**Who and why**
- Hotels want room-service items taken to guests' doors without tying up staff. The hotel runs the robots and pays for repairs.
- Product: an indoor delivery robot with two bays and a floor dock where it charges.
- Middle price class; 2,000 a year.

**Carrying**
- 10 kg in each bay; each takes a 260 x 280 x 190 mm parcel.
- Bays open separately and stay locked without power. Staff can still recover goods from a dead robot.
- Spilt drinks stay in the bay.
- A door opens within 3 s and pushes on a trapped hand with no more than 50 N.

**Getting about**
- At most 480 wide, 550 long and 1,100 mm high; turns on the spot within 650 mm.
- No more than 60 kg empty.
- At least 1 m/s in corridors; 6 hours' running; recharged within 5 hours.
- Fully loaded on carpet, dry or wet stone: ramps of 1 in 12, also parked without power.
- Lift gaps of 35 mm and sills of 10 mm, also from a standing start.

**Safety**
- A stop control to IEC 60947-5-1 that bystanders can use; one failed contact must not defeat it.
- Emergency stop within 0.7 m from full speed on wet stone.
- Notices people and furniture, and never drives over a stair edge.
- Staff can push a dead robot out of the way.

**Dock**
- Reaches no more than 180 mm from the wall and clears a skirting 12 mm thick and 200 mm high.
- 100 to 240 V mains, through a detachable cord with an IEC 60320 C13 plug.
- No live metal within reach when robot and dock are apart.

**Repair**
- Battery, wheel motors and door drives can be changed at the hotel with hand tools.

---

**What the loads come to**

I estimate 50 kg for the empty robot and allow 54. With 20 kg of goods it is 74 kg, or 726 N. A ramp of 1 in 12 then pulls with 60 N. At an average of 72 W, six hours take 432 Wh. The hard cases are wet stone, where I assume a grip of 0.3, and small sills, which stop small wheels.

**Turning inside a lift**

Two driven wheels steer by their speed difference. If they sat at the rear, 170 mm behind the middle, the front corners would sweep 870 mm. With the axle in the middle, the furthest corner is √(138² + 168²) + 70 + 0.8 = 288 mm away, so the robot turns in 576 mm. Four swivel casters at x ±125, y ±170 hold it upright. The battery lies between the wheels, 40 mm above the floor.

**Keeping the drive wheels on the floor**

Six wheels on a rigid frame do not all touch. At the foot of a 1 in 12 ramp the middle pair would hang about 7 mm clear. Each hub motor therefore sits on a 19 mm steel arm that swings ±7°, or ±12 mm at the axle. A spring above the axle is squeezed from 101 to 83 mm; at 9.2 N/mm it gives 165 N, and still about 100 N at the foot of the ramp. With the weight of arms and motors, the tyres carry about 400 N.

The pivot is 96 mm ahead of the axle and only 42 mm above the floor, so braking takes just 42/96 = 0.44 N off the tyres for each newton. On wet stone they hold 0.3 x 400 / (1 + 0.3 x 0.44) = 106 N. The price is that only 530 - 400 = 130 N stays on the casters of the empty robot, or 90 N if it weighs 50 kg. I limit its acceleration to 0.8 m/s², to be tested at the lower weight, and expect it to nod by up to 3° in an emergency stop.

**Motors, brakes and sills**

The 140 mm wheels turn at 164 rpm, which is 1.2 m/s. The ramp needs 60 x 0.07 / 2 = 2.1 N m from each motor, which is rated at 5. A direct-drive hub motor saves a gearbox and a belt that the hotel would have to maintain.

At a 10 mm sill the front casters carry about 163 N and need 163 x 1.07 = 175 N of push. The motors peak at 2 x 9 / 0.07 = 257 N, and dry tyres (grip 0.5) pass on about 255 N. The drive wheels are harder: to climb a sharp 10 mm edge from rest they need a grip of 0.6.

Each hub holds a spring-applied brake of 4 N m. Together they give 114 N, more than wet tyres can pass on. A pull knob in the rear slot opens both through cables, so a dead robot rolls by hand.

**Two doors on one front**

Hinged doors would sweep some 400 mm toward the guest. An upper door that slid up would reach 957 + 296 = 1,253 mm. So the doors pass each other: the lower one rises 250 mm behind the upper, and the upper sinks 296 mm in front of the lower. Both share two 650 mm ball rails. An open door covers the other bay, so only one opens at a time, which also suits two guests' orders.

A 20 W worm gearmotor pulls each door by a toothed belt at 150 mm/s. The worm holds the door without power, and a sprung bolt locks it when shut. The pulley slips at 0.18 N m, or 28 N at its 6.37 mm pitch radius, so a hand can still move an unlocked door. The current limit gives 25 N for lifting and half of that for sinking; with about 15 N of door weight, a sinking door pushes with 28 N. The two drives use the same pieces, one set turned over.

**Seeing people, furniture and stairs**

A flat laser scanner looks out of a slot between base and cabin, over slightly more than half a circle. A sonar and a depth camera cover other heights in front; a second camera looks back for docking.

Two cliff sensors look down from the front corners, 28° off the vertical. A flatter beam would see further, but polished stone would mirror it away and a ramp would look like a drop. Their spots fall 105 mm ahead of the nose and 200 mm ahead of the front casters' contact when these trail. A drop counts after 40 mm of travel, so lift gaps pass. From 0.5 m/s on wet stone the robot needs 40 + 50 + 87 = 177 mm. Above that speed the front camera must see floor over the whole stopping distance.

**Plates inside, mouldings outside**

The base is three 4 mm steel plates on turned aluminium posts. Laser cutting needs no tools of its own and cuts the clearance holes together with the outline; a welded frame would need jigs and straightening. Slotted aluminium uprights and 2 mm sheets form the cabin.

The covers are moulded, with 3 mm walls and 0.6° of draft. Vacuum forming has cheaper tools, but it cannot form the screw bosses, lens rebates and door hooks in one piece. Base shells and dock housing are flame-retardant ABS, the doors tougher PC-ABS. Each bay is a moulded tub, with a loose-matted tray whose rim stands 20 mm above the mat.

**Charging**

Two nickel-plated brass pads in the robot's rear meet sprung contacts on the dock. A diode keeps the pads dead off the dock, and a docking switch keeps the dock's contacts dead until the robot presses it. In series with it, inside the contact block, a reed switch closes only for a 10 mm magnet glued inside the robot's rear shell. The charger gives 6 A at 29.2 V.

**Wiring, assembly and repair**

One trunk climbs through the neck behind the scanner and runs up behind the bays. The front shell's wires end in one plug. The rear shell carries none, so it comes off first and bares that plug.

Assembly runs upward: casters, wheel arms and battery on the chassis; then deck, cabin floor and base shells; then door drives, side skins, doors, cap and bay tubs. The battery drops out below after its plugs and four screws. A wheel motor is held by a clamp with two screws and a clip; its brake cable unhooks, and its leads unplug at the driver and the power board once the shells are off. With the bay tubs out, the door drives are within reach.

**Check against the brief**

What I ask to be changed below is not yet in the model that follows. The changes for sills, stop control, people, stairs and repair hold up its release.

- **Size:** met as drawn; 422 x 494 x 992 mm over the cap's bead, stop button and charge pads, turning in 576 mm. The contact strip and second button asked for below will add to this; 550 - 494 = 56 mm of length, 650 - 576 = 74 mm of turning room and 1,100 - 992 = 108 mm of height are left for them.
- **Mass:** 50 kg by estimate, 54 in the sums; to be weighed.
- **Bays:** met; the 260 x 280 x 190 mm parcel fits, and 10 kg puts an average of 25 N on each of the four M4 screws that hold the upper bay's shelf. The mat is 294 x 311 mm, with 211 mm above the tray's rim at the lower bay's mouth and 204 at its back. A 300 mm wine bottle has to lie down.
- **Spills:** met up to the tray's rim, which holds back 1.9 litres on the level and 0.7 on a 1 in 12 ramp; slopping in an emergency stop is to be tested.
- **Doors:** 296 / 150 = 2.0 s, met. The steady push is 28 N, and for an instant it can reach 28 + 15 = 43 N before the board reverses; both meet the 50 as long as no hub grips beyond 35 N x 6.37 mm = 0.22 N m, to be checked on each. A slip hub set to 0.3 N m would let through 47 + 15 = 62 N. The price is that the lifting current leaves only 25 - 15 = 10 N for the rails' drag and for shutting the upper door past its bolt; this and the blow of the moving door are to be tested.
- **Locked without power:** met. The release cords lie behind the rear skin, so recovering goods takes six screws.
- **Speed:** 1.2 m/s, met where the camera sees the floor. Mirror-like stone may hold the robot to 0.5 m/s; the buyer has to say whether that is enough there.
- **Running time:** 512 Wh against 432, met on the assumed average with a new battery. Once it has aged to 80%, it lasts 5.7 hours, so it must be replaced earlier. At 85% it holds 435 Wh, only 3 to spare, so the average must be measured before that limit is set.
- **Recharge:** 20 / 6 = 3.3 h plus the final taper. If the computers' supplies draw their full 38 W meanwhile, about 1.5 A is lost to them at 25.6 V and it takes 4.4 h plus taper; to be tested.
- **Ramps:** met on stone; 106 N of wet grip against 60, and still about 70 at the ramp's foot, where the springs press less. Parked without power, the brakes hold 114 N. The casters' drag on carpet is to be tested.
- **Lift gaps:** 35 mm is below the 40 mm filter if the robot crosses within 29° of square. The small casters sink 5 mm into such a gap and need 163 x 0.67 = 109 N to leave it from rest, against 138 on wet stone; to be tested.
- **Sills:** 10 mm should pass when rolling, to be tested. A standing start with the drive wheels against a sharp edge is missed on a floor with a grip of 0.5. On wet stone a standing start is missed at the front casters too: the tyres push with 0.3 x 400 / (1 - 0.3 x 0.44) = 138 N, against 175. The robot must then back off and take a run, to be tested; will the buyer accept that as a standing start?
- **Emergency stop:** 0.12 m of delay plus 0.50 m of braking is 0.62 m, met if wet grip reaches 0.3; this and the delay have to be measured.
- **Stop control:** two contacts break two relays in series, so one failed contact does not defeat it, met. The button's entry in the parts list names no standard yet; it must call for IEC 60947-5-1. The doors fill the front above, so the button sits only 163 mm above the floor and a bystander must stoop: a real weakness, and easy use by bystanders is missed. A second button, wired in series with it, must go on top behind the screen; room for it and its wires has to be worked out.
- **People and furniture:** seeing them is to be tested; feeling them is missed. There is no contact bumper; a hit can be read only from wheel current. A contact strip round the base's front must trip the brakes; how far it stands out is still open.
- **Stairs:** straight ahead, the sums hold at 0.5 m/s; to be tested on dark, wet stone and at full speed. No cliff sensor guards the rear casters when the robot backs toward an edge or turns beside one, so there the target is missed unless its map keeps it away. Two more cliff sensors must watch the floor at the rear corners; their aim and a safe turning speed have yet to be found.
- **Pushing a dead robot:** away from the dock the knob frees both wheels; the pull it takes is not shown and has to be measured. Against it, the knob can be reached only from the side of the slot; to be tested.
- **Dock:** 154 mm from the wall with contacts pressed, which leaves them 26 mm to spring out within the 180, and 12.8 mm of skirting room behind the screw heads, met; the wall feet can be screwed out for more. The charger takes 100 to 240 V and the inlet a C13 plug, met. With the docking switch alone, a hand that presses it might wake 29.2 V on the contacts; the reed switch keeps them dead until the robot's magnet is there. How near that must come is to be tested.
- **Repair:** met with hand tools for the door drives. For the battery and the wheel motors the robot must be raised, so there the target is missed without a jacking stand. This must lift and hold 74 kg, as a dead robot may still have goods locked in; where it bears on the chassis is to be worked out.
- **Price:** not costed, so the middle price class stays open until parts, moulds and labour are summed; the large moulds are the main risk at 2,000 a year.

design.py (build123d, millimetres) builds the pieces and their assembly, and ends with product, the parts list, where each made piece names the folder of its shop programs. Its other words: bodies: what moves as one, the first standing still; joins: how the copies of a body hold; joints: a tree, each at 0 in the pose drawn; stops: copies that meet at the end of a range; couples: gears, screws, belts and cables; rolls: how it runs on the floor; springs: their two ends; cables: drawn only; order: each copy with the way it comes from, and how far; show: about six seconds of the product at work; along: threaded on before the wire is fixed; carries: the load of its use; yearly: how many are made in a year; spec: the ratings, loads, sizes and flows of such a product; drives: what moves each axis; tools: tool points with their payload; harnesses: wires and cables with their ends, holds and runs, cut to length. Part 1 of 4:

FILE: design.py
"""Two-bay hotel delivery robot with its floor dock. The front faces -y; the origin is on the floor between the drive wheels."""

from functools import cache
from itertools import cycle
from math import atan, cos, pi, radians, sin, tan

from build123d import *


# Outer form
WIDTH, LENGTH, HEIGHT = 420, 490, 992
CORNER_X, CORNER_Y, CORNER_R = 138, 168, 70
WALL, SEAM, DRAFT = 3, 1, 0.6
LEAN = tan(radians(DRAFT))
SKIRT_Z, SKIRT_RISE, SILL_Z = 29, 11, 278
BEAD_Z, BEAD_GROOVE, BLEND_R = 269, (0.7, 1.4), 1.5
FRONT_SLOT = (224, 251, 125, 54, 104)  # floor, ceiling, start on the flank, half width and place of the middle wall
REAR_SLOT = (196, 233, 48, 40, 200)
LIGHT_Z, LIGHT_H, LIGHT_X, LIGHT_Y, LIGHT_SLANT = 162, 24, 78, 197, 15
LENS_T, REBATE = 2, 1.5
STOP_Z, DISH_D, DISH_FLOOR_D, DISH_DEPTH, DISH_BLEND = 163, 53, 42, 20, 2.5
GRILLE_AT, GRILLE_D, GRILLE_PITCH, GRILLE_HOLE = (-140, 116), 46, 7, 1.5
STOP_HOLE = 22.5  # IEC 60947-5-1 cut-out
EYE_X, EYE_Z, EYE_D = 13.5, 209, 14
KEYPAD_Z, KEYPAD_ANGLE, KEYPAD_SIZE = 49, 15, (38, 15)
CHEEK = [(76, -242.1, 160), (48, -244.3, 112), (130, -239.2, 160)]
FLANK_SCREW_Z, FRONT_SCREW_Y, REAR_SCREW_Y = (61, 211), 9, 15
SKIN_Y, JAMB_X = 169, 171
DOOR_Z, STEP_Z, DOOR_LAP, DOOR_INSET, DOOR_GAP = 278, 575, 15, 12, 7.5
HOOK_X, HOOK_Y, DOOR_RIB_Z, DOOR_RIB_X = 185, -SKIN_Y - 2 * SEAM, (578, 680, 780, 870), 170
CAP_Z, BROW_Z, RIM_Z, BROW_X = 936, 957, 972, (181, 199)
CROWN = [(RIM_Z, 398, -232, 212, 70), (981, 366, -222, 172, 68), (987.5, 320, -208, 108, 55)]  # height, width, front, rear and corner of each contour
CAP_BEAD = (0.8, 2.2)
ROOF_TILT, ROOF_LAND = 1, 10
SCREEN_Y, GLASS = -99, (252, 166)
PANEL, PANEL_HOLE = (229.5, 149.1), (237, 151)  # 10.1 inch module, 1280 x 800; the opening takes the 235 x 143 outline too
BUMPER_X, BUMPER_Z, BUMPER = 198.3, 332, (6, 4, 24)
RUB_W, RUB_LIP, RUB_WEB, RUB_PLAY, STRIP_R = 16, (8, 1.5), 2.5, (1.5, 0.3), 0.3
RUB_L = STEP_Z + DOOR_LAP + 2 - DOOR_Z
VENT_D = 8

# Base frame
SHEET, PLATE = 2, 4
CHASSIS_Z, CHASSIS = 84, (392, 448, PLATE)
DECK_Z, DECK = 187, (392, 404, PLATE)
FLOOR_Z, FLOOR = 272.5, (406, 368, PLATE)
POST_D, POST_THREAD = 20, 18
DECK_POSTS = [(s * x, y) for x, y in ((178, -122), (150, 112)) for s in (1, -1)]
CABIN_POSTS = [(s * x, y) for x, y in ((178, -95), (125, 100)) for s in (1, -1)]
LEDGE_Y, LEDGE_SCREWS, LIP_SCREWS = 168, [(60, -212), (-60, -212)], [(25, -215), (-25, -215)]
STRAP_X, STRAP_W, STRAP_SCREW_X = 206.7, 48, 186
BATTERY_Z, BATTERY = 40, (150, 180, 110)
BATTERY_PORTS, BATTERY_PORT_Z = {"fuse": -40, "power": 0, "data": 36}, 22
TRAY_X, TRAY_FLANGE, TRAY_HOLES, HOOP_HOLES = 79, 97, (180, 140), (180, 50)
PAD, PAD_GAP, PAD_R = (130, 44, 10), 7, 6

# Running gear
TRACK, WHEEL_D, WHEEL_W = 350, 140, 45
CASTER_X, CASTER_Y, CASTER_D, CASTER_W, TREAD_W, TRAIL, CASTER_STEM = 125, 170, 63, 58, 15, 20, (10, 20)
CASTERS = [(sx * CASTER_X, sy * CASTER_Y) for sy in (-1, 1) for sx in (1, -1)]

# Suspension
SHAFT_D, SHAFT_FLATS, SHAFT_L, SHAFT_GROOVE = 15, 12, 24, (12, 1.4)
ARM_X, ARM_W, ARM_REACH, ARM_RISE, ARM_SWING = 138, 19, 96, 28, 7
PIVOT_Z = WHEEL_D / 2 - ARM_RISE  # low, so that a newton of thrust changes the wheel's load by only 0.44 N
ARM_SEAT, ARM_HEAD, ARM_WEB, PIVOT_R, CAP_SCREWS, AXLE_CAP = 58, 48, 12, 10, 28, (18, 42, 12)
ARM_FOOT, ARM_THREAD = 1 + ARM_RISE - SHAFT_FLATS / 2, 14
PIN_D, PIN_PLAY, PIN_HEAD, PIN_GROOVE, PIN_TIP = 10, 0.05, (14, 2), (8, 1.1), 2.5
BUSH_D, BUSH_FLANGE, BLOCK, BLOCK_SCREWS, BLOCK_THREAD = 12, 1, (11, 34, CHASSIS_Z - PLATE - PIVOT_Z), 22, 9.5
# Arm and blocks are ground on both faces to within 0.05, which leaves the stack 0.75 to 1.3 of play under the clip.
GRIND, FORK_W = 0.5, ARM_W + 2 * (BUSH_FLANGE + 0.3 + BLOCK[0])
BLOCKS = [(s * ARM_X + k * (FORK_W - BLOCK[0]) / 2, -ARM_REACH) for s in (1, -1) for k in (1, -1)]
BLOCK_HOLES = [(x, y + s * BLOCK_SCREWS / 2) for x, y in BLOCKS for s in (1, -1)]
PIN_GRIP, TIP_CHAMFER = FORK_W + 0.3, 0.6
SPRING_D, SPRING_WIRE, SPRING_COILS, SPRING_FREE, SPRING_POST = 22, 3, 13, 101, (15, 8)
SPRING_L = DECK_Z - DECK[2] - PIVOT_Z - ARM_SEAT
ARM_STOP_Y, BUMP, FOOT_D = 55, (20, 15), (16, 13.4)

# Hand release of the brakes
LEVER_X, LEVER_R, LEVER_T, LEVER_SWING, LEVER_SEAT, LEVER_KEY = 150, ARM_STOP_Y, 2, 15, 17, 4
CABLE_D, CABLE_STOP_W, CABLE_STOP_THREAD = (1.2, 4), 10, 7.2
RELEASE_AT, RELEASE_STROKE, RELEASE_BARREL, RELEASE_TAIL, KNOB_D = (-97, 130, 214), 14, (18, 50), (12, 12), 20
RELEASE_FEET = [(RELEASE_AT[0] + s * 8, RELEASE_AT[1] - 18) for s in (1, -1)]

# Cabin frame
UPRIGHT, UPRIGHT_X, UPRIGHT_Y, UPRIGHT_CORE, UPRIGHT_THREAD = 20, 193, (-150, 140), 4.2, 14
UPRIGHTS = [(s * UPRIGHT_X, y) for y in UPRIGHT_Y for s in (1, -1)]
DOWEL, DOWELS = (6, 12), [(x, y - 9 * y / abs(y)) for x, y in UPRIGHTS]  # each stands in a slot of its upright, and keeps it square
ROOF_Z, MID_Z, SHELF_Z = 958, 612, 662
PLATE_X = UPRIGHT_X - UPRIGHT / 2 - SHEET
BULKHEAD_Y = UPRIGHT_Y[1] + UPRIGHT / 2
PLATE_H, PLATE_FEET, FRAME_SCREW_Z = 670, 2 * (MID_Z - FLOOR_Z), (MID_Z - 290, MID_Z, MID_Z + 290)
SKIN_BOSSES = [(y, MID_Z + z) for z in (-242, 242) for y in (-70, 70)]
CAP_BOSS_X, CAP_BOSS_Y, CAP_PROP_Y = 100, (-217, 185), (-8, 85)
CAP_BOSSES = [(s * CAP_BOSS_X, y) for y in CAP_BOSS_Y for s in (1, -1)]
WELLS, WELL_R = [(x, z) for z in FRAME_SCREW_Z for x in (-150, 150)], (7.4, 9.4)
BAY_W, BAY_Y, BAY_DEPTH, BAY_H, BAY_BOSS_INSET = 316, -196, 332, (235, 284), 21
BAY_PAD = (325, 290, 10)  # it also keeps fingers from the idler
BAY_Z = (FLOOR_Z + BAY_PAD[2], SHELF_Z)
TRAY, TRAY_R, TRAY_TAPE, MAT = (307, 324, 24), 8, 0.1, (294, 311, 2)
LAMP_DROP, LAMP_GAP, DIFFUSER = 30, 9, (90, 18, 2)
SHELF_BACK, SHELF_SCREW_Y, SHELF_PORT_X = 50, (-14, 34), 135

# Door drives. Heights are the lower drive's; the upper is the same, turned half a turn about MID_Z. Pairs are lower, upper.
TRAVEL = (250, 296)
RAIL_L, RAIL_PITCH, RAIL_SCREWED = 650, 25, (2, 5, 9, 12)  # MGN12
RAIL_Z = MID_Z - RAIL_L / 2
RAIL_SCREW_Z = [RAIL_Z + RAIL_PITCH * (k + 0.5) for k in RAIL_SCREWED]
CARRIAGE_Z, CARRIAGE_H, CARRIAGE_HOLES, CARRIAGE_THREAD = 311, 13, 20, 3.5
GUIDE_Z, GUIDE_EAR = 560, (6, 32)  # a second pair of carriages holds the top of the lower door
GUIDE_SCREWS = [(UPRIGHT_Y[0] - CARRIAGE_HOLES / 2, GUIDE_Z + s * CARRIAGE_HOLES / 2) for s in (1, -1)]
CARRIER_X, CARRIER_Y, CARRIER_H, CARRIER_T, CARRIER_END = PLATE_X - CARRIAGE_H, (-210, -203), 40, 2, -124
CARRIER_Z, PAN_Y, SHUTTER_X, SHUTTER_LIP = ((282, 586), (276, 627)), -174, 162, (151, 1.5, 17)
DOOR_BOSSES = [[(x, z) for x in (-156, 156) for z in heights] for heights in ((300, 510), (286, 324))]
BELT_X, BELT_Y, BELT_W, BELT_T, IDLER_Z, BELT_SPAN = 172, -95, 6, 0.8, 288, 350
PULLEY_TEETH, BELT_PITCH, PULLEY_R = 20, 2, 6.1  # GT2
MOTOR_X, MOTOR_Z, MOTOR_SHAFT, MOTOR_SPIGOT, SET_SCREW_Z, SLIP_HUB = 150, IDLER_Z + BELT_SPAN, 8, 14, -15, (20, 14.5)
MOTOR_HOLES = [(y, z) for y in (-14, 28) for z in (-14, 14)]  # 5840 gearbox, M4
BRACKET_SCREWS = [(BELT_Y + 57, MOTOR_Z + z) for z in (-24, -60)]
CLAMP_Y, CLAMP_Z, CLAMP_H, CLAMP_SCREWS = -112, 312, 7.2, 15
DOOR_STOP_Y, DOOR_STOP, DOOR_STOP_STUD, DOOR_STOP_THREAD = -129, (10, 16.5), (4, 9), 7.6
REED_Y, REED, REED_HOLES = CLAMP_Y + 8, (23, 14, 5.9), 14  # the magnet passes one end of the reed; its middle is blind to a single pole
LATCH, LATCH_HOLES, BOLT, BOLT_STROKE = (42, 24, 18), (28, 33), 10, 8
BOLT_GAP = 2.5  # holes, plates and carrier may stray by 1.6 in all
BOLT_AT = (-CARRIER_X - 2, CARRIER_END + 2, CARRIAGE_Z + (CARRIER_H + BOLT) / 2 + BOLT_GAP)  # it lies over the carrier's other leg

# Electrics
STANDOFF_L, PCB_T, PCB_MARGIN = 12, 1.6, 5
POWER_PCB, POWER_AT, SWITCH_SOCKET = (200, 100), (0, 158), (-67, 6)
POWER_PROPS = [(-5, -33), (-5, 33)]
MOTION_PCB, MOTION_AT = (90, 64), (72, -20)
DOOR_PCB, DOOR_PCB_Z = (120, 70), 598
DOCK_PCB = (80, 56)
LIGHT_PCB, LIGHT_PCB_AT, LIGHT_PCB_HOLES, LED_ROW = (92, 32), (134, -214, 166), [(-32, -10.5), (32, -10.5)], 8
LIGHT_TAB, LIGHT_TAB_ROOT = 12, 178
DRIVER, DRIVER_Y, DRIVER_HOLES = (140, 96, 32), -156, (128, 70)
COMPUTER, COMPUTER_AT, COMPUTER_HOLES = (120, 100, 40), (-62, -35), (108, 80)
LIDAR_Y, LIDAR_D, LIDAR_HOLES = -150, 98, 56
SWITCH_AT, SWITCH_HOLE, SWITCH_WINDOW, SNAP_DEPTH, STOP_DEPTH = (-197, 145, 128), (22, 30), (26, 34), 22, 32
SWITCH_FEET = [(SWITCH_AT[0] + 16, SWITCH_AT[1] + s * 10) for s in (1, -1)]
SONAR_Y, SONAR_HOLES, EYE_BODY, EYE_FEET, SHELL_PLAY = -232, 58, (20, 18, 22), [(44, -193), (-44, -193)], 0.8
# The cliff sensors look steeply down from the sill's corners, past the edge of the base. Their spots lie just ahead of the robot, outside the casters' treads.
CLIFF, CLIFF_TILT, CLIFF_SPLAY, CLIFF_HOLES, CLIFF_EAR = (31, 20, 11), 62, 20, 25.4, (38, 22)
CLIFF_BEND, CLIFF_SEAT = 41, 15.5  # from the corner's centre to the ear's bend, and on from there to the screws
TROUGH, TROUGH_AT = (42, 8), (155, -186, 252)  # section, and the middle of its front end
CAMERA, CAMERA_Y, CAMERA_Z, CAMERA_HOLES = (56, 22, 18), 178, 214, 20
CHARGE_Z, CHARGE_HEAD, CHARGE_NECK, CHARGE_STUD, CHARGE_THREAD = (105, 140), (17, 6), (8, WALL), (5, 10), 9
CHARGE_Y, CHARGE_BLOCK, CHARGE_FOOT, CHARGE_HOLE, CHARGE_FEET, PAD_NUT, PAD_WASHER = 241, (38, 31, 72), 3.8, 25, [(9, 217), (-9, 217)], 2.7, 1
DISPLAY, DISPLAY_AT, DISPLAY_HOLES = (120, 80, 24), (0, 790), (108, 60)
SPEAKER_AT, SPEAKER_HOLES = (125, 725), 62
GROMMET_HOLE, TIE_HOLE, TIE_SPAN = 24, 4.5, 11
CHASSIS_PORTS = [(s * x, y) for x, y in ((88, -114), (116, 104)) for s in (1, -1)]
DECK_PORTS, TRUNK_AT, SIDE_PORT_Y = [(45, 100), (-38, 140), (62, -98), (116, 62), (LEVER_X, LEVER_R), (-LEVER_X, LEVER_R)], (-38, 163), 95
CHASSIS_TIES = [(106, -68, 0), (-106, -68, 0), (72, 121, 90), (-72, 121, 90)]  # x, y, and the turn of the bridge
STRAP_TIES = [(x, y, 0) for x in (-35, 40, -12) for y in (33, -33)]
DECK_TIES = [(80, -118, 0), (-14, 90, 0), (62, 55, 0), (8, 122, 0), (-72, 105, 0), (-105, 86, 90), (-100, -126, 0), (-40, 88, 90), (98, 30, 0), (-180, 66, 0)]
SIDE_TIES = [(-45, 345, 0), (-45, 450, 0), (-45, 530, 0), (-65, 585, 90), (55, MID_Z, 90)]
LATCH_TIES = [(-45, 830, 0), (-45, 720, 0), (60, 660, 90)]
BULKHEAD_TIES = [(-50, 345, 0), (-70, 435, 0), (-70, 520, 0), (-45, 672, 0), (75, 690, 0), (75, 830, 0), (-62, 915, 0), (10, 678, 0)]

PINS = {"front": "+12V STOP1 +12V STOP2 +12V LIGHT +12V LIGHT KEY1 KEY2 KEYS", "lights": "+12V LIGHT +12V LIGHT", "computer": "NAV12V GND", "display": "CAB12V GND",
        "trunk": "CAB12V GND VDOOR GND", "switch": "V24 VBAT", "brake": "VBRAKE BRAKE", "latch": "+12V {0}_LATCH", "cliff": "+12V GND CLIFF_L +12V GND CLIFF_R",
        "link": "+12V GND DRIVE_ON RUN_ON LIGHT_ON BRAKE_OFF HOLD PAD_SENSE STOP_SENSE VMOT_SENSE KEY1_IN KEY2_IN", "can": "CANH CANL GND", "sonar": "+5V GND TRIG ECHO",
        "serial": "TX RX WAKE GND", "door": "{0}_M1 {0}_M2 +3V3 GND {0}_A {0}_B {0}_SHUT GND {0}_OPEN GND", "lamps": "+12V LAMP1 +12V LAMP2",
        "dock switch": "SENSE COIL", "dock lamps": "POWER_LED GND CHARGE_LED GND"}  # the nets of each socket, from pin 1

# Dock
DOCK_Y, DOCK_DEPTH, DOCK_Z, DOCK_H, DOCK_W, DOCK_R = 262, 122, 8, 338, (394, 356), 16
DOCK_SLOPE, DOCK_GROOVE_Z, DOCK_GROOVE = 6, 180, (350, 2, 0.8)
INLET_Y, INLET_Z, INLET_HOLE, INLET_WELL = 73, 46, (27.5, 20), (23, 15.5, 30)  # IEC 60320 C14
DOCK_LAMPS, DOCK_LAMP_HOLE, FOOT_H = [(114, 45), (130, 45)], 6.1, 4
DOCK_SPACERS, SPACER_L = [(x, z) for z in (90, 295) for x in (-150, 150)], 100
CONTACT_Z, CONTACT, CONTACT_HOLES = sum(CHARGE_Z) / 2, (100, 64), 118
DOCK_MAGNET, DOCK_MAGNET_AT = (10, 5), (28, LENGTH / 2 - WALL - 0.35, CONTACT_Z)  # on the bowed wall of the rear shell, beside the charge block
CHARGER, CHARGER_AT, CHARGER_HOLES = (190, 64, 40), (-10, 245), (204, 40)
DOCK_PCB_AT, DOCK_SEAT = (-125, 150), 12
EARTH_AT, EARTH_NUT, EARTH_WASHER = (100, 70), 3.2, 0.5
WALL_FEET, WALL_FOOT, WALL_GAP, KEYHOLES = [(-120, 250), (120, 250)], ((25, 6), (6, 40)), 15, [(-60, 280), (60, 280)]

# Screws: head diameter and height by standard and size
HEADS = {"ISO4762": {3: (5.5, 3), 4: (7, 4), 6: (10, 6)}, "ISO7380": {3: (5.7, 1.65), 4: (7.6, 2.2), 5: (9.5, 2.75), 6: (10.5, 3.3)},
         "TAPPING": {2.9: (5.5, 2.4), 3.5: (6.6, 2.9)}}
CLEAR = {3: 3.4, 3.5: 3.9, 4: 4.5, 5: 5.5, 6: 6.6, 10: 10.5}
STANDOFF_HOLE, CLINCH_HOLE, INSERT_HOLE, WASHER = 4.2, {3: 4.2, 4: 5.4, 6: 8.7}, 5, 0.8

UP, DOWN, LEFT, RIGHT, FRONT, BACK = (0, 0, 1), (0, 0, -1), (1, 0, 0), (-1, 0, 0), (0, -1, 0), (0, 1, 0)
ON = (Align.CENTER, Align.CENTER, Align.MIN)
UNDER = (Align.CENTER, Align.CENTER, Align.MAX)
SIDES = (1, -1)
FAR = 300


# Shared sketches and features

def facing(at, way, across=None):
    """A place whose z axis points the given way."""
    return Location(Plane(at, x_dir=across or (BACK if way[0] else LEFT), z_dir=way))


def grid(span, at=(0, 0)):
    return [(at[0] + sx * span[0] / 2, at[1] + sy * span[1] / 2) for sy in (-1, 1) for sx in (-1, 1)]


def pcb_holes(size, at=(0, 0)):
    return grid([v - 2 * PCB_MARGIN for v in size], at)


def tie_holes(ties):
    """Pairs of holes; the web between them takes a cable tie."""
    return [Pos(x, y) * Rot(0, 0, turn) * Pos(s * TIE_SPAN / 2, 0) for x, y, turn in ties for s in SIDES]


def pierce(d, places):
    with Locations(*places):
        Circle(d / 2, mode=Mode.SUBTRACT)


def outline(plane, points):
    with BuildSketch(plane) as sketch:
        with BuildLine():
            Polyline(*points, close=True)
        make_face()
    return sketch.sketch


def both_sides(points):
    return [*points, *[(-x, y) for x, y in reversed(points)]]


def strip(plane, points, t=SHEET):
    """The section of a bent sheet along its middle line; the inside radius is one thickness."""
    with BuildSketch(plane) as sketch:
        with BuildLine():
            FilletPolyline(*points, radius=1.5 * t)
        trace(line_width=t)
    return sketch.sketch


def plan(inset, z, tapered=False):
    """The robot's plan: four bowed faces and round corners. The base's flanks taper instead, as draft."""
    r = CORNER_R - inset
    a = 2 * atan((LENGTH / 2 - CORNER_R - CORNER_Y) / CORNER_X)
    b = 2 * atan((WIDTH / 2 - CORNER_R - CORNER_X) / CORNER_Y)
    nx, ny = CORNER_X + r * sin(a), CORNER_Y + r * cos(a)
    fx, fy = CORNER_X + r * cos(b), CORNER_Y + r * sin(b)
    with BuildSketch(Plane.XY.offset(z)) as sketch:
        with BuildLine():
            for s in SIDES:
                ThreePointArc((-s * nx, s * ny), (0, s * (LENGTH / 2 - inset)), (s * nx, s * ny))
                RadiusArc((s * nx, s * ny), (s * fx, s * fy), r)
                (Polyline if tapered else ThreePointArc)((s * fx, s * fy), (s * (WIDTH / 2 - inset), 0), (s * fx, -s * fy))
                RadiusArc((s * fx, -s * fy), (s * nx, -s * ny), r)
        make_face()
    return sketch.sketch


def turned(points):
    """A round body about z from (radius, z) points."""
    with BuildPart() as body:
        revolve(outline(Plane.XZ, points), Axis.Z)
    return body.part


def stud(head, shank):
    """A round head on a threaded shank; each is a diameter and a length."""
    with BuildPart() as body:
        Cylinder(head[0] / 2, head[1], align=ON)
        Cylinder(shank[0] / 2, shank[1], align=UNDER)
        chamfer(body.edges().sort_by(Axis.Z)[0], TIP_CHAMFER)
    return body.part


def border(faces):
    """The edges round a patch of faces."""
    edges = [edge for face in faces for edge in face.edges()]
    return [edge for edge in edges if edges.count(edge) == 1]


def bosses(places, length, within, insert=False):
    """Cored screw bosses that run from their seats into the wall: for a 3.5 tapping screw, or an M4 insert."""
    r, flare = (5 if insert else 3.6), length * LEAN
    core = [(2.2 - flare, -length), (2.2, -8.5), (INSERT_HOLE / 2, -8.5), (INSERT_HOLE / 2, 0)] if insert else [(1.4 - flare, -length), (1.4, 0)]
    with BuildPart() as row:
        with Locations(*places):
            add(turned([(r, 0), (r + flare, -length), *core]))
        add(within, mode=Mode.INTERSECT)
    return row.part


# Base shells. Both are drawn nose to -y and leave the mould that way.

def base_body(slot, inset):
    """Half of the base with its sensor slot, all walls moved in by inset."""
    floor, ceiling, start, middle_x, middle_y = slot
    end, under = (5, -10) if inset else (-SEAM / 4, 0)
    nose, half = -LENGTH / 2 - 1, WIDTH / 2
    slope = (start - middle_y) / (half - middle_x)
    shift = inset * tan(atan(slope) / 2)
    with BuildPart() as pocket:
        extrude(outline(Plane.XY, both_sides([(middle_x + shift, inset - middle_y), (half + 10 + shift, inset - start - 10 * slope), (half + 10, nose)])), FAR, dir=UP)
        extrude(outline(Plane.YZ, [(nose, floor - inset - 1), (0, floor - inset - 1 - nose * LEAN), (0, ceiling + inset + 1 + nose * LEAN), (nose, ceiling + inset + 1)]),
                FAR, both=True, mode=Mode.INTERSECT)
    with BuildPart() as body:
        extrude(plan(inset, 0, tapered=True), FAR, dir=UP)
        extrude(outline(Plane.YZ, [(end, SKIRT_Z + under), (end, SILL_Z - inset + end * LEAN), (nose, SILL_Z - inset + nose * LEAN), (nose, SKIRT_Z + SKIRT_RISE + under)]),
                FAR, both=True, mode=Mode.INTERSECT)
        add(pocket.part, mode=Mode.SUBTRACT)
        if not inset:  # the slot's mouth is rounded all round
            fillet(border(body.faces().filter_by(lambda f: floor - 3 < f.bounding_box().min.Z and f.bounding_box().max.Z < ceiling + 3)), BLEND_R)
        if slot == FRONT_SLOT:
            with Locations(facing((0, -LENGTH / 2, STOP_Z), BACK)):
                Cone(DISH_D / 2 + inset, DISH_FLOOR_D / 2 + inset * 0.75, DISH_DEPTH + inset, align=ON, mode=Mode.SUBTRACT)
            if not inset:
                fillet(body.faces().filter_by(GeomType.CONE).edges().filter_by(lambda e: e.bounding_box().max.Y < 1 - LENGTH / 2), DISH_BLEND)
    return body.part


def light_patch(margin, outer, inner, rounded=True):
    """A light strip round the left front corner, grown by margin, between two depths under the skin."""
    low, high = LIGHT_Z - margin, LIGHT_Z + LIGHT_H + margin
    with BuildPart() as patch:
        extrude(plan(outer, low - 5, tapered=True), LIGHT_H + 15, dir=UP)
        extrude(plan(inner, low - 5, tapered=True), LIGHT_H + 15, dir=UP, mode=Mode.SUBTRACT)
        with BuildSketch(Plane.XZ) as face:
            Polygon((LIGHT_X - margin, low - 2), (FAR, low - 2), (FAR, high + 1), (LIGHT_X + LIGHT_SLANT - margin, high + 1), align=None)
            fillet(face.vertices().group_by(Axis.Y)[-1].sort_by(Axis.X)[0], 14 + margin)
        extrude(amount=FAR, mode=Mode.INTERSECT)
        with BuildSketch(Plane.YZ) as flank:
            Polygon((margin - LIGHT_Y, low), (margin - LIGHT_Y + LIGHT_SLANT, high), (-LENGTH / 2, high - 0.8), (-LENGTH / 2, low + 0.8), align=None)
            if rounded:
                fillet(flank.vertices().sort_by(Axis.Y)[0], 14 + margin)
        extrude(amount=FAR, both=True, mode=Mode.INTERSECT)
    return patch.part


def cliff_troughs(grown, front):
    """Two shallow troughs in the front slot's ceiling. The cliff sensors pass along them as the shell slides on"""
    back, (x, end, z) = -FRONT_SLOT[4], TROUGH_AT
    with BuildPart() as troughs:
        for s in SIDES:
            for y in (front, back):
                flare = grown + (y - end) * LEAN
                with BuildSketch(Plane.XZ.offset(-y)), Locations((s * x, z)):
                    Rectangle(TROUGH[0] + 2 * flare, TROUGH[1] + 2 * flare)
            loft(ruled=True)
    return troughs.part


@cache
def shell_form(slot):
    """The outside of a base shell, with a rebate and a window for each lens."""
    with BuildPart() as form:
        add(base_body(slot, 0))
        cheek = extrude(Face(Wire.make_polygon(CHEEK)), 5, dir=FRONT, mode=Mode.PRIVATE)  # a crease runs down from each light
        for patch in (light_patch(0.25, -2, REBATE), light_patch(-3, -2, WALL + 0.5), cheek):
            add(patch, mode=Mode.SUBTRACT)
            mirror(patch, Plane.YZ, mode=Mode.SUBTRACT)
        if slot == FRONT_SLOT:
            add(cliff_troughs(WALL, TROUGH_AT[1]))
            with BuildPart(mode=Mode.SUBTRACT):  # a groove sets off a bead along the sill, from door seam to door seam
                extrude(plan(-1, BEAD_Z, tapered=True), BEAD_GROOVE[1], dir=UP)
                extrude(plan(BEAD_GROOVE[0], BEAD_Z, tapered=True), BEAD_GROOVE[1], dir=UP, mode=Mode.SUBTRACT)
                split(bisect_by=Plane.XZ.offset(SKIN_Y))
    return form.part


def light_seats():
    x, y, z = LIGHT_PCB_AT
    return [facing((s * x, y + PCB_T, z), FRONT) for s in SIDES]


def light_screws(seat, depth=0):
    return [seat * Pos(x, y, depth) * Rot(180, 0, 0) for x, y in LIGHT_PCB_HOLES]


def base_shell(slot):
    within = base_body(slot, WALL - 0.5)
    lip_z, lip_y = CHASSIS_Z - CHASSIS[2], -CHASSIS[1] / 2
    with BuildPart() as shell:
        add(shell_form(slot))
        add(base_body(slot, WALL), mode=Mode.SUBTRACT)
        with BuildPart(mode=Mode.SUBTRACT):  # the top is open behind the sill's ledge
            extrude(plan(WALL, FLOOR_Z - 5, tapered=True), 20, dir=UP)
            Box(2 * FAR, 2 * LEDGE_Y, 2 * FAR, mode=Mode.INTERSECT)
        with BuildPart():  # lip under the chassis
            extrude(outline(Plane.YZ, [(lip_y - 20, lip_z + 0.2), (lip_y + 18, lip_z - 0.2), (lip_y + 18, lip_z - 2.4), (lip_y - 20, lip_z - 2.8)]), 40, both=True)
            add(within, mode=Mode.INTERSECT)
    return shell.part


def drilled_shell(blank, screw_y, screw, nose_hole, nose_heights):
    with BuildPart() as shell:
        add(blank)
        with Locations(*[facing((0, -LENGTH / 2, z), FRONT) for z in nose_heights]):
            Hole(nose_hole / 2, DISH_DEPTH + 5)
        with Locations(*[(x, y, FLOOR_Z) for x, y in LEDGE_SCREWS], *[(x, y, CHASSIS_Z - CHASSIS[2]) for x, y in LIP_SCREWS]):
            Cylinder(CLEAR[4] / 2, 12, mode=Mode.SUBTRACT)
        with Locations(*[facing((s * WIDTH / 2, -screw_y, z), LEFT) for s in SIDES for z in FLANK_SCREW_Z]):
            Cylinder(CLEAR[screw] / 2, 12, mode=Mode.SUBTRACT)
    return shell.part


def keypad_seat():
    return Pos(CORNER_X, -CORNER_Y, KEYPAD_Z) * Rot(0, 0, KEYPAD_ANGLE) * facing((0, -CORNER_R, 0), FRONT)


def grille_pins():
    """The holes of the vent in the left flank."""
    rows = GRILLE_D // GRILLE_PITCH + 1
    places = [p for p in GridLocations(GRILLE_PITCH, GRILLE_PITCH, rows, rows).local_locations if p.position.length < GRILLE_D / 2]
    with BuildPart() as pins:
        with BuildSketch(Plane.YZ.offset(WIDTH / 2)), Locations(GRILLE_AT), Locations(*places):
            Circle(GRILLE_HOLE / 2)
        extrude(amount=-WALL - 2.5)
    return pins.part


def front_shell_blank():
    floor, ceiling = FRONT_SLOT[:2]
    with BuildPart() as shell:
        add(base_shell(FRONT_SLOT))
        add(bosses([p for seat in light_seats() for p in light_screws(seat, PCB_T)], 30, base_body(FRONT_SLOT, WALL - 0.5)))
        with BuildPart(mode=Mode.SUBTRACT):  # ahead of the troughs the ceiling is open up to the sill's wall, for the cliff sensors' beams
            add(cliff_troughs(0, -LENGTH / 2))
            add(cabin_room(WALL), mode=Mode.INTERSECT)
        add(grille_pins(), mode=Mode.SUBTRACT)
        with BuildSketch(Plane.XY.offset(floor - 5)):  # the shell slides on round the lidar
            with Locations((0, LIDAR_Y)):
                Circle(LIDAR_D / 2 + 1.5)
                Polygon(*both_sides([(LIDAR_D / 2 + 1.5, 0), (LIDAR_D / 2 + 3, 60)]), align=None)
        extrude(amount=9.5, mode=Mode.SUBTRACT)
        with Locations((0, -FRONT_SLOT[4], floor)):
            Box(70, 20, ceiling - floor - 2, align=ON, mode=Mode.SUBTRACT)
        with BuildSketch(Plane.XZ.offset(LENGTH / 2 - 25)):
            with Locations((EYE_X, EYE_Z), (-EYE_X, EYE_Z)):
                Circle(EYE_D / 2 + SHELL_PLAY)
            with Locations((keypad_seat().position.X, KEYPAD_Z)):
                Circle(4.5)
        extrude(amount=30, mode=Mode.SUBTRACT)
    return shell.part


def make_front_shell():
    return drilled_shell(front_shell_blank(), FRONT_SCREW_Y, 3, STOP_HOLE, [STOP_Z])


def switch_seat():
    """The window over the main switch, on the robot's right flank"""
    y, z = SWITCH_AT[1:]
    taper = (WIDTH / 2 - CORNER_X - CORNER_R) / SKIN_Y
    return facing((WIDTH / 2 - taper * y, -y, z), (1, -taper, 0), (taper, 1, 0))


def window(seat, size):
    """The room of a slide that leaves the mould toward +x."""
    with BuildPart() as room:
        with BuildSketch(Plane(seat).offset(-WALL - 0.5)):
            Rectangle(*size)
        extrude(amount=60, dir=LEFT)
    return room.part


def rear_shell_blank():
    with BuildPart() as shell:
        add(base_shell(REAR_SLOT))
        add(window(switch_seat(), SWITCH_WINDOW), mode=Mode.SUBTRACT)
        with Locations(facing((-RELEASE_AT[0], -RELEASE_AT[1], RELEASE_AT[2]), FRONT)):  # the release knob passes here
            Cylinder(KNOB_D / 2 + 1, RELEASE_BARREL[1], align=ON, mode=Mode.SUBTRACT)
        with BuildSketch(Plane.XZ.offset(REAR_SLOT[4] - 5)):  # camera window
            with Locations((0, CAMERA_Z)):
                SlotOverall(CAMERA[0] - 4, CAMERA[1] - 4)
        extrude(amount=60, mode=Mode.SUBTRACT)
        with Locations((-TRUNK_AT[0], -TRUNK_AT[1], FLOOR_Z)):  # the ledge clears the trunk's grommet
            Cylinder(GROMMET_HOLE / 2 + 4, 12, mode=Mode.SUBTRACT)
    return shell.part


def make_rear_shell():
    return drilled_shell(rear_shell_blank(), REAR_SCREW_Y, 4, CHARGE_HOLE, CHARGE_Z)  # the charge block's collars stand clear in these holes


def make_left_lens():
    with BuildPart() as lens:
        add(light_patch(0, REBATE - LENS_T, REBATE))
    return lens.part


def make_right_lens():
    with BuildPart() as lens:
        mirror(make_left_lens(), Plane.YZ)
    return lens.part


# Cabin covers

def panel_form(inset, edge_y, low, high):
    """The solid behind a door or the rear skin, nose to -y."""
    nose = LENGTH / 2 + 1
    fall = (nose - edge_y) * LEAN
    with BuildPart() as form:
        extrude(plan(inset, low), high - low, dir=UP)
        extrude(outline(Plane.YZ, [(-edge_y, low), (-edge_y, high), (-nose, high - fall), (-nose, low + fall)]), FAR, both=True, mode=Mode.INTERSECT)
    return form.part


def cabin_room(inset):
    with BuildPart() as room:
        extrude(plan(inset, 0), HEIGHT, dir=UP)
    return room.part


def under_brow(gap):
    """What lies under the cap's front edge, which steps up across the door."""
    with BuildPart() as room:
        with BuildSketch(Plane.XZ.offset(SKIN_Y - 10)) as edge:
            Polygon(*both_sides([(FAR, 0), (FAR, CAP_Z - gap), (BROW_X[1] - gap / 2, CAP_Z - gap), (BROW_X[0] - gap / 2, BROW_Z - gap)]), align=None)
            fillet(edge.vertices().group_by(Axis.Y)[-1], 12)
        extrude(amount=FAR)
    return room.part


def drives():
    return [Location(), Pos(0, 0, 2 * MID_Z) * Rot(0, 180, 0)]


def door_screws(level, t=0):
    return [drives()[level] * facing((x, CARRIER_Y[level] + t, z), BACK) for x, z in DOOR_BOSSES[level]]


def lower_door_form():
    return panel_form(DOOR_INSET, SKIN_Y + DOOR_GAP, DOOR_Z, STEP_Z + DOOR_LAP)


def upper_door_form():
    with BuildPart() as form:
        add(panel_form(0, -HOOK_Y, STEP_Z, BROW_Z - SEAM / 2))
        add(under_brow(SEAM / 2), mode=Mode.INTERSECT)
    return form.part


def door(form, inset, level):
    with BuildPart() as leaf:
        add(form)
        add(cabin_room(inset + WALL), mode=Mode.SUBTRACT)
        add(bosses(door_screws(level), 42, cabin_room(inset + WALL - 0.5), insert=True))
    return leaf.part


def door_rib(inset, z, end_y):
    """A level rib from a door's inner face back to end_y"""
    root = 0.75 + (LENGTH / 2 + end_y) * LEAN
    with BuildPart() as rib:
        extrude(outline(Plane.YZ, [(end_y, z - 0.75), (end_y, z + 0.75), (-LENGTH / 2, z + root), (-LENGTH / 2, z - root)]), DOOR_RIB_X, both=True)
        add(cabin_room(inset + WALL - 0.5), mode=Mode.INTERSECT)
    return rib.part


def make_lower_door():
    with BuildPart() as leaf:
        add(door(lower_door_form(), DOOR_INSET, 0))
        add(door_rib(DOOR_INSET, CARRIER_Z[0][1] + 1.5, CARRIER_Y[0] + CARRIER_T))  # closes the gap between the bays
    return leaf.part


def hook_room(front_y, back_y):
    """Inside the upper door's bottom left corner, between two depths."""
    with BuildPart() as room:
        extrude(outline(Plane.XY.offset(STEP_Z + 0.1), [(HOOK_X, front_y), (WIDTH / 2, front_y), (WIDTH / 2, back_y), (HOOK_X, back_y)]), DOOR_LAP, dir=UP)
        add(cabin_room(WALL), mode=Mode.INTERSECT)
    return room.part


def make_upper_door():
    with BuildPart() as leaf:
        add(door(upper_door_form(), 0, 1))
        add(door_rib(0, 2 * MID_Z - CARRIER_Z[1][0] + 1.5, CARRIER_Y[1] + CARRIER_T))  # the threshold of the open bay
        with BuildPart():  # the lowest rib keeps fingers out from between the doors
            for z in DOOR_RIB_Z:
                add(door_rib(0, z, CARRIER_Y[0]))
            add(cabin_room(DOOR_INSET - WALL), mode=Mode.SUBTRACT)
        hook = hook_room(HOOK_Y - WALL, HOOK_Y)  # runs in the rub strip and behind the lower door's edge, so that the leaf cannot be prised out
        add(hook)
        mirror(hook, Plane.YZ)
    return leaf.part


def well_seats():
    return [facing((x, -BULKHEAD_Y - SHEET, z), FRONT) for x, z in WELLS]


def rear_skin_form():
    with BuildPart() as form:
        add(panel_form(0, SKIN_Y + SEAM, SILL_Z - SEAM, CAP_Z - SEAM / 2))
        with Locations(*well_seats()):
            Cone(*WELL_R, 100, align=ON)
        add(cabin_room(0), mode=Mode.INTERSECT)
        with Locations(*[seat * Pos(0, 0, WALL) for seat in well_seats()]):
            Cone(5, 7, 100, align=ON, mode=Mode.SUBTRACT)
    return form.part


def make_rear_skin():
    """Service cover with six screw wells, speaker holes and vents"""
    with BuildPart() as skin:
        add(rear_skin_form())
        with BuildPart(mode=Mode.SUBTRACT):
            add(cabin_room(WALL))
            with Locations(*well_seats()):
                Cone(*WELL_R, 100, align=ON, mode=Mode.SUBTRACT)
        with BuildSketch(Plane.XZ.offset(BULKHEAD_Y)):
            with Locations((-SPEAKER_AT[0], SPEAKER_AT[1])), GridLocations(0, 8, 1, 5):
                SlotOverall(36, 3)
            with Locations((0, MID_Z)), GridLocations(16, 0, 9, 1):
                Circle(VENT_D / 2)
            with Locations(*WELLS):
                Circle(CLEAR[4] / 2)
        extrude(amount=100, mode=Mode.SUBTRACT)
    return skin.part


def side_skin_form():
    """The solid behind the left skin; its lower edge follows the sill."""
    low = SILL_Z + SEAM / 2
    with BuildPart() as form:
        extrude(outline(Plane.XY, [(JAMB_X, 0.4 - SKIN_Y), (WIDTH / 2, -SKIN_Y), (WIDTH / 2 + 5, 0), (WIDTH / 2, SKIN_Y), (JAMB_X, SKIN_Y)]), CAP_Z - SEAM / 2, dir=UP)
        add(cabin_room(0), mode=Mode.INTERSECT)
        extrude(outline(Plane.YZ, [(0, low), (FAR, low - FAR * LEAN), (FAR, 0), (-FAR, 0), (-FAR, low - FAR * LEAN)]), FAR, both=True, mode=Mode.SUBTRACT)
    return form.part


def skin_screws(t=0):
    return [facing((PLATE_X + SHEET - t, y, z), RIGHT) for y, z in SKIN_BOSSES]


def make_left_skin():
    inside = SKIN_Y - WALL
    with BuildPart() as skin:
        add(side_skin_form())
        with BuildPart(mode=Mode.SUBTRACT):  # a jamb stays along the front edge
            extrude(outline(Plane.XY, [(JAMB_X - 1, -inside - 0.4), (WIDTH / 2, -inside), (WIDTH / 2, FAR), (JAMB_X - 1, FAR)]), HEIGHT, dir=UP)
            add(cabin_room(WALL), mode=Mode.INTERSECT)
        with BuildPart():  # ribs
            with BuildSketch(Plane.XZ):
                with Locations(*[(WIDTH / 2 - 9, MID_Z + z) for z in (-315, -205, -95, 95, 205, 305)]):
                    Polygon((0, -0.7), (9, -0.9), (9, 0.9), (0, 0.7), align=None)
            extrude(amount=120, both=True)
            add(cabin_room(WALL - 0.5), mode=Mode.INTERSECT)
        add(bosses(skin_screws(), 26, cabin_room(WALL - 0.5)))
    return skin.part


def make_right_skin():
    with BuildPart() as skin:
        mirror(make_left_skin(), Plane.YZ)
    return skin.part


def screen_seat():
    back = SCREEN_Y + GLASS[1] / 2 + ROOF_LAND
    return Pos(0, back, HEIGHT) * Rot(ROOF_TILT, 0, 0) * Pos(0, SCREEN_Y - back, 0)


def cap_body(inset):
    """An upright rim with a bead at its foot, a ledge, and a crown that swells from it to the flat land round the screen."""
    with BuildPart() as body:
        loft([plan(inset, CAP_Z - inset), plan(inset + 0.8, RIM_Z - inset)], ruled=True)
        if not inset:
            fillet(body.edges().group_by(Axis.Z)[-1], BLEND_R)
            proud, high = CAP_BEAD
            loft([plan(-proud, CAP_Z), plan(high * LEAN - proud, CAP_Z + high), plan(proud, CAP_Z + 2 * high)], ruled=True)
        contours = []
        for z, width, front, rear, r in CROWN:
            with BuildSketch(Plane((0, (front + rear) / 2, z - inset)), mode=Mode.PRIVATE) as contour:
                RectangleRounded(width, rear - front, r)
            contours.append(contour.sketch)
        with BuildSketch(Plane(screen_seat()).offset(-inset), mode=Mode.PRIVATE) as land:
            RectangleRounded(GLASS[0] + 2 * ROOF_LAND, GLASS[1] + 2 * ROOF_LAND, 25)
        loft([*contours, land.sketch])
    return body.part


def cap_screws(t=0):
    return [facing((x, y, ROOF_Z + SHEET - t), DOWN) for x, y in CAP_BOSSES]


def make_cap():
    with BuildPart() as cap:
        add(cap_body(0))
        add(cap_body(WALL), mode=Mode.SUBTRACT)
        add(under_brow(-SEAM / 2), mode=Mode.SUBTRACT)
        props = [facing((s * CAP_BOSS_X, y, ROOF_Z + SHEET), DOWN) for y in CAP_PROP_Y for s in SIDES]  # they stand on the roof plate
        add(bosses([*cap_screws(), *props], 32, cap_body(WALL - 0.5)))
        with BuildSketch(Plane(screen_seat())):
            RectangleRounded(GLASS[0] + 0.6, GLASS[1] + 0.6, 8.3)
        extrude(amount=REBATE, both=True, mode=Mode.SUBTRACT)
        with BuildSketch(Plane(screen_seat())):
            RectangleRounded(*PANEL_HOLE, 2)
        extrude(amount=WALL + 1, dir=DOWN, mode=Mode.SUBTRACT)
    return cap.part


def bay_seats():
    """Each liner is tipped by its draft, so that its floor lies flat."""
    return [Pos(0, BAY_Y, z) * Rot(-DRAFT, 0, 0) * Pos(0, 0, h / 2 + WALL) for z, h in zip(BAY_Z, BAY_H)]


def lamp_seat(height):
    return facing((0, BAY_DEPTH + LAMP_GAP + PCB_T, height / 2 - LAMP_DROP - LED_ROW), FRONT)


def liner_screws(height, t=0):
    corners = grid((BAY_W - 2 * BAY_BOSS_INSET, height - 2 * BAY_BOSS_INSET))
    return [facing((x, BULKHEAD_Y - BAY_Y - (height / 2 + WALL + z) * LEAN + t, z), BACK) for x, z in corners]


def liner_body(height, inset):
    with BuildPart() as body:
        with BuildSketch(Plane.XZ):
            RectangleRounded(BAY_W + 2 * (WALL - inset), height + 2 * (WALL - inset), 12 - inset)
        extrude(amount=inset - BAY_DEPTH)
        draft(body.faces().filter_by(Plane.XZ, reverse=True), Plane(origin=(0, 0, 0), z_dir=BACK), DRAFT)
        fillet(body.edges().group_by(Axis.Y)[-1], 6 - inset)
    return body.part


def liner_blank(height):
    """A bay: a tub open to the front, with a slot for its lamp"""
    with BuildPart() as tub:
        add(liner_body(height, 0))
        behind = Box(2 * FAR, FAR, 2 * FAR, align=(Align.CENTER, Align.MIN, Align.CENTER), mode=Mode.PRIVATE).moved(Pos(0, BAY_DEPTH - 0.5))
        add(bosses([*liner_screws(height), *light_screws(lamp_seat(height), PCB_T)], 16, behind))
        add(liner_body(height, WALL), mode=Mode.SUBTRACT)
        with BuildSketch(Plane.XZ.offset(-BAY_DEPTH)):
            with Locations((0, height / 2 - LAMP_DROP)):
                SlotOverall(DIFFUSER[0] - 10, DIFFUSER[1] - 10)
        extrude(amount=WALL, mode=Mode.SUBTRACT)
    return tub.part


def liner(height):
    with BuildPart() as tub:
        add(liner_blank(height))
        with Locations(facing((0, BAY_DEPTH, 0), BACK)):  # the sprue is drilled out here
            Hole(VENT_D / 2)
    return tub.part


def make_lower_liner():
    return liner(BAY_H[0])


def make_upper_liner():
    return liner(BAY_H[1])


def slab(size, radius):
    with BuildPart() as pad:
        with BuildSketch():
            RectangleRounded(*size[:2], radius)
        extrude(amount=size[2])
    return pad.part


def tray_body(inset):
    with BuildPart() as body:
        with BuildSketch(Plane.XY.offset(TRAY[2])):
            RectangleRounded(TRAY[0] - 2 * inset, TRAY[1] - 2 * inset, TRAY_R - inset)
        extrude(amount=inset - TRAY[2])
        draft(body.faces().filter_by(Plane.XY, reverse=True), Plane(origin=(0, 0, TRAY[2]), z_dir=DOWN), 1)
        fillet(body.edges().group_by(Axis.Z)[0], 6 - inset)
    return body.part


def make_bay_tray():
    """Its rim keeps goods and spilt drinks in the bay"""
    with BuildPart() as tray:
        add(tray_body(0))
        add(tray_body(SHEET), mode=Mode.SUBTRACT)
    return tray.part


def make_bay_mat():
    return slab(MAT, PAD_R)


def make_diffuser():
    return slab(DIFFUSER, 2)


def make_bay_pad():
    return slab(BAY_PAD, PAD_R)


def make_battery_pad():
    return slab(PAD, PAD_R)

def rub_section():
    """A J about the tip of the left hook; its back is solvent-cemented to the jamb."""
    back, groove, floor = 0.15 - SKIN_Y - HOOK_Y + WALL / 2, WALL / 2 + RUB_PLAY[1], -RUB_PLAY[0]
    web, lip = floor - RUB_WEB, -groove - RUB_LIP[1]
    return [(web, lip), (web + RUB_LIP[0], lip), (web + RUB_LIP[0], -groove), (floor, -groove), (floor, groove), (web + RUB_W, groove), (web + RUB_W, back), (web, back)]


def make_rub_strip():
    """A slippery track for the upper door's hook: it, and not the carriages' screws, sets where the door's lower end runs."""
    with BuildPart() as track:
        extrude(outline(Plane.XY, rub_section()), RUB_L / 2, both=True)
    return track.part


def make_door_bumper():
    """Sits on the lower door's edge, and keeps the two doors apart."""
    return slab(BUMPER, STRIP_R)


# Base frame

def make_chassis():
    with BuildPart() as plate:
        with BuildSketch():
            RectangleRounded(*CHASSIS[:2], 60)
            RectangleRounded(BATTERY[0] + 4, BATTERY[1] + 6, 2, mode=Mode.SUBTRACT)
            for s in SIDES:
                with Locations((s * (TRACK / 2 + 10), 0)):
                    RectangleRounded(WHEEL_W + 30, WHEEL_D + 14, 6, mode=Mode.SUBTRACT)
                with Locations((s * ARM_X, -4)):
                    RectangleRounded(ARM_W + 44, 94, 12, mode=Mode.SUBTRACT)
            pierce(CLEAR[CASTER_STEM[0]], CASTERS)
            pierce(CLEAR[5], BLOCK_HOLES)
            pierce(CLEAR[6], DECK_POSTS)
            pierce(4, [*grid(TRAY_HOLES), *grid(HOOP_HOLES), *SWITCH_FEET, *CHARGE_FEET])
            pierce(4, [*grid(DRIVER_HOLES, (0, DRIVER_Y)), *[(x, s * y) for x, y in LIP_SCREWS for s in SIDES]])
            with Locations(POWER_AT):
                pierce(STANDOFF_HOLE, pcb_holes(POWER_PCB) + POWER_PROPS)
            pierce(GROMMET_HOLE, CHASSIS_PORTS)
            pierce(TIE_HOLE, tie_holes(CHASSIS_TIES))
        extrude(amount=CHASSIS[2])
    return plate.part


def camera_feet():
    return [(s * CAMERA_HOLES / 2, CAMERA_Y - 16) for s in SIDES]


def rear_light_seats():
    """On the inner faces of the deck's tabs."""
    return [Rot(0, 0, 180) * seat * Pos(0, 0, -STANDOFF_L) for seat in light_seats()]


def make_deck():
    """Four tabs hang from its rear edge and carry the rear light boards, so that no wire goes to the rear shell."""
    tabs = [seat * Pos(*p) for seat in rear_light_seats() for p in LIGHT_PCB_HOLES]
    t, (_, y, z) = DECK[2] / 2, tabs[0].position
    with BuildPart() as plate:
        with BuildSketch():
            RectangleRounded(*DECK[:2], 70)
            with Locations(*[(tab.position.X, y) for tab in tabs]):
                Rectangle(LIGHT_TAB + 2 * DECK[2], 2 * (y - LIGHT_TAB_ROOT), mode=Mode.SUBTRACT)
            pierce(CLEAR[6], [*DECK_POSTS, *CABIN_POSTS])
            pierce(6, [(s * ARM_X, 0) for s in SIDES])
            pierce(CLEAR[3], grid((LIDAR_HOLES, LIDAR_HOLES), (0, LIDAR_Y)))
            pierce(4, [*grid(COMPUTER_HOLES, COMPUTER_AT), *camera_feet(), *EYE_FEET, *RELEASE_FEET])
            pierce(STANDOFF_HOLE, pcb_holes(MOTION_PCB, MOTION_AT))
            pierce(GROMMET_HOLE, DECK_PORTS)
            pierce(TIE_HOLE, tie_holes(DECK_TIES))
        extrude(amount=DECK[2])
        for tab in tabs:
            extrude(strip(Plane.YZ.offset(tab.position.X), [(LIGHT_TAB_ROOT, t), (y + t, t), (y + t, z - DECK_Z + DECK[2] - LIGHT_TAB / 2)], DECK[2]), LIGHT_TAB / 2, both=True)
        with Locations((0, 0, DECK[2] - DECK_Z)), Locations(*tabs):
            Cylinder(STANDOFF_HOLE / 2, 3 * DECK[2], mode=Mode.SUBTRACT)
    return plate.part


def strap_screws():
    return grid((2 * STRAP_SCREW_X, STRAP_W / 2))


def cliff_ears():
    """At the centres of the front corners; each ear of the cabin floor runs out along its y."""
    return [Pos(s * CORNER_X, -CORNER_Y) * Rot(0, 0, 180 + s * CLIFF_SPLAY) for s in SIDES]


def cliff_seats():
    """On the outer faces of the ears; each sensor looks along its seat's y."""
    t = FLOOR[2] / 2
    return [ear * Pos(0, CLIFF_BEND, FLOOR_Z - t) * Rot(-CLIFF_TILT, 0, 0) * Pos(0, CLIFF_SEAT, t) for ear in cliff_ears()]


def cliff_screws():
    return [seat * facing((s * CLIFF_HOLES / 2, 0, -FLOOR[2]), DOWN) for seat in cliff_seats() for s in SIDES]


def make_cabin_floor():
    t, (width, length), a = FLOOR[2] / 2, CLIFF_EAR, radians(CLIFF_TILT)
    with BuildPart() as plate:
        with BuildSketch():
            RectangleRounded(*FLOOR[:2], 20)
            RectangleRounded(*[2 * abs(v) + 16 for v in LEDGE_SCREWS[0]], 8)
            pierce(CLEAR[6], CABIN_POSTS)
            pierce(CLEAR[5], UPRIGHTS)
            pierce(DOWEL[0], DOWELS)
            pierce(4, strap_screws())
            pierce(4, [(x, s * y) for x, y in LEDGE_SCREWS for s in SIDES])
            pierce(GROMMET_HOLE, [TRUNK_AT])
        extrude(amount=FLOOR[2])
        for ear in cliff_ears():
            extrude(ear * strip(Plane.YZ, [(0, t), (CLIFF_BEND, t), (CLIFF_BEND + length * cos(a), t - length * sin(a))], FLOOR[2]), width / 2, both=True)
        with Locations((0, 0, FLOOR[2] - FLOOR_Z)), Locations(*cliff_screws()):
            Hole(CLEAR[3] / 2, FLOOR[2] + 1)
    return plate.part


def post(length):
    with BuildPart() as bar:
        Cylinder(POST_D / 2, length, align=UNDER)
        chamfer(bar.edges().filter_by(GeomType.CIRCLE), 0.5)
        with Locations(Location(), facing((0, 0, -length), DOWN)):  # M6
            add(turned([(0, 0), (3, 0), (3, -POST_THREAD), (2.5, -POST_THREAD), (2.5, -POST_THREAD - 3), (0, -POST_THREAD - 4.5)]), mode=Mode.SUBTRACT)
    return bar.part


def make_deck_post():
    return post(DECK_Z - DECK[2] - CHASSIS_Z)


def make_cabin_post():
    return post(FLOOR_Z - FLOOR[2] - DECK_Z)


def make_spring_post():
    """Centres one end of a spring, 3.5 clear of the wheel."""
    with BuildPart() as spigot:
        Cylinder(SPRING_POST[0] / 2, SPRING_POST[1], align=ON)
        chamfer(spigot.edges().sort_by(Axis.Z)[-1], 1)
        Hole(CLEAR[6] / 2)
    return spigot.part


def hat(flange_z, web_z):
    return strip(Plane.XZ, both_sides([(TRAY_FLANGE, flange_z), (TRAY_X, flange_z), (TRAY_X, web_z)]))


def make_battery_tray():
    """Hangs under the chassis, as do the battery's plugs: pull these, take out four screws, and the battery drops out."""
    with BuildPart() as tray:
        extrude(hat(CHASSIS_Z - PLATE - BATTERY_Z - SHEET / 2, -SHEET / 2), BATTERY[1] / 2, both=True)
        with Locations(*grid(TRAY_HOLES), *grid(HOOP_HOLES)):  # the inner four clear the tips of the strap's screws
            Hole(CLEAR[4] / 2)
    return tray.part


def make_battery_strap():
    with BuildPart() as strap:
        extrude(hat(CHASSIS_Z + SHEET / 2 - BATTERY_Z - BATTERY[2] - PAD_GAP, SHEET / 2), PAD[1] / 2 + 20, both=True)
        with Locations(*grid(HOOP_HOLES)):
            Hole(CLEAR[4] / 2)
        with Locations(*tie_holes(STRAP_TIES)):
            Hole(TIE_HOLE / 2)
    return strap.part


def make_seam_strap():
    """Hangs from the cabin floor behind the seam of the base shells. It is tapped for either side."""
    top = FLOOR_Z - FLOOR[2]
    with BuildPart() as strap:
        extrude(strip(Plane.XZ, [(-30, -PLATE / 2), (-PLATE / 2, -PLATE / 2), (-PLATE / 2, FLANK_SCREW_Z[0] - 10 - top)], PLATE), STRAP_W / 2, both=True)
        with Locations(*[(STRAP_SCREW_X - STRAP_X, s * STRAP_W / 4) for s in SIDES]):
            Hole(CLEAR[4] / 2)
        for y, d in ((FRONT_SCREW_Y, 3), (REAR_SCREW_Y, 4)):
            with Locations(*[facing((0, s * y, z - top), LEFT) for s in SIDES for z in FLANK_SCREW_Z]):
                Hole(d / 2)
    return strap.part


def charge_seats(depth=0, way=BACK):
    return [facing((0, CHARGE_Y - depth, z), way) for z in CHARGE_Z]


def make_charge_pad():
    """Its hexagon keys it in the charge block. The washer lands on its neck, so that the nuts squeeze only metal."""
    with BuildPart() as pad:
        with BuildSketch():
            RegularPolygon(CHARGE_HEAD[0] / 2, 6, major_radius=False)
        extrude(amount=CHARGE_HEAD[1])
        with Locations((0, 0, -CHARGE_NECK[1])):
            add(stud(CHARGE_NECK, CHARGE_STUD))
    return pad.part


def charge_block_form():
    """A box that is drafted along the pads' axes."""
    width, depth, high = CHARGE_BLOCK
    toe, top = CHARGE_Y - depth, CHASSIS_Z + high
    with BuildPart() as form:
        extrude(outline(Plane.YZ, [(toe, CHASSIS_Z), (CHARGE_Y, CHASSIS_Z + depth * LEAN), (CHARGE_Y, top - depth * LEAN), (toe, top)]), width, both=True)
        extrude(outline(Plane.XY, both_sides([(width / 2, toe), (width / 2 - depth * LEAN, CHARGE_Y)])), FAR, dir=UP, mode=Mode.INTERSECT)
    return form.part


def charge_block_blank():
    width, depth, high = CHARGE_BLOCK
    toe, top = CHARGE_Y - depth, CHASSIS_Z + high
    with BuildPart() as block:
        add(charge_block_form())
        extrude(outline(Plane.YZ, [(toe, CHASSIS_Z + 2 * CHARGE_FOOT), (CHARGE_Y - WALL, top), (toe, top)]), width, both=True, mode=Mode.SUBTRACT)
        with BuildSketch(Plane.XZ.offset(-toe)), Locations((0, CHASSIS_Z + CHARGE_FOOT - 0.1 + high / 2)):
            RectangleRounded(width - 2 * SHEET, high, 1.5)
        extrude(amount=WALL - depth, taper=DRAFT, mode=Mode.SUBTRACT)
        with BuildSketch(*map(Plane, charge_seats())):
            Circle(CHARGE_HOLE / 2 - SHELL_PLAY)
            RegularPolygon(CHARGE_HEAD[0] / 2 + 0.1, 6, major_radius=False, mode=Mode.SUBTRACT)
        extrude(amount=LENGTH / 2 - CHARGE_Y, taper=DRAFT)
        with Locations(*charge_seats()):
            Hole(CHARGE_NECK[0] / 2 + 0.1, WALL)
    return block.part


def make_charge_block():
    """A flame-retardant angle on the chassis. It holds both pads in its collars, and takes the dock's push."""
    with BuildPart() as block:
        add(charge_block_blank())
        with Locations(*[(*p, CHASSIS_Z) for p in CHARGE_FEET]):
            Hole(CLEAR[4] / 2)
    return block.part


def angle_bracket(width, foot, high):
    """An upright face on y = 0, with its foot toward -y."""
    with BuildPart() as bracket:
        extrude(strip(Plane.YZ, [(-foot, SHEET / 2), (-SHEET / 2, SHEET / 2), (-SHEET / 2, high)]), width / 2, both=True)
    return bracket.part


def make_switch_bracket():
    x, y, z = SWITCH_AT
    with BuildPart() as bracket:
        add(angle_bracket(SWITCH_HOLE[0] + 14, 24, z - CHASSIS_Z + SWITCH_HOLE[1] / 2 + 7))
        with Locations(*[(fy - y, x - fx) for fx, fy in SWITCH_FEET]):
            Hole(CLEAR[4] / 2)
        with Locations(facing((0, 0, z - CHASSIS_Z), BACK)):
            Box(*SWITCH_HOLE, 3 * SHEET, mode=Mode.SUBTRACT)
    return bracket.part


def make_release_bracket():
    x, y, z = RELEASE_AT
    with BuildPart() as bracket:
        add(angle_bracket(28, 25, z - DECK_Z + 12))
        with Locations(*[(fx - x, fy - y) for fx, fy in RELEASE_FEET]):
            Hole(CLEAR[4] / 2)
        with Locations(facing((0, 0, z - DECK_Z), BACK)):
            Hole(RELEASE_TAIL[0] / 2 + 0.25)
    return bracket.part


def sonar_screws():
    return [facing((s * SONAR_HOLES / 2, SONAR_Y, EYE_Z), FRONT) for s in SIDES]
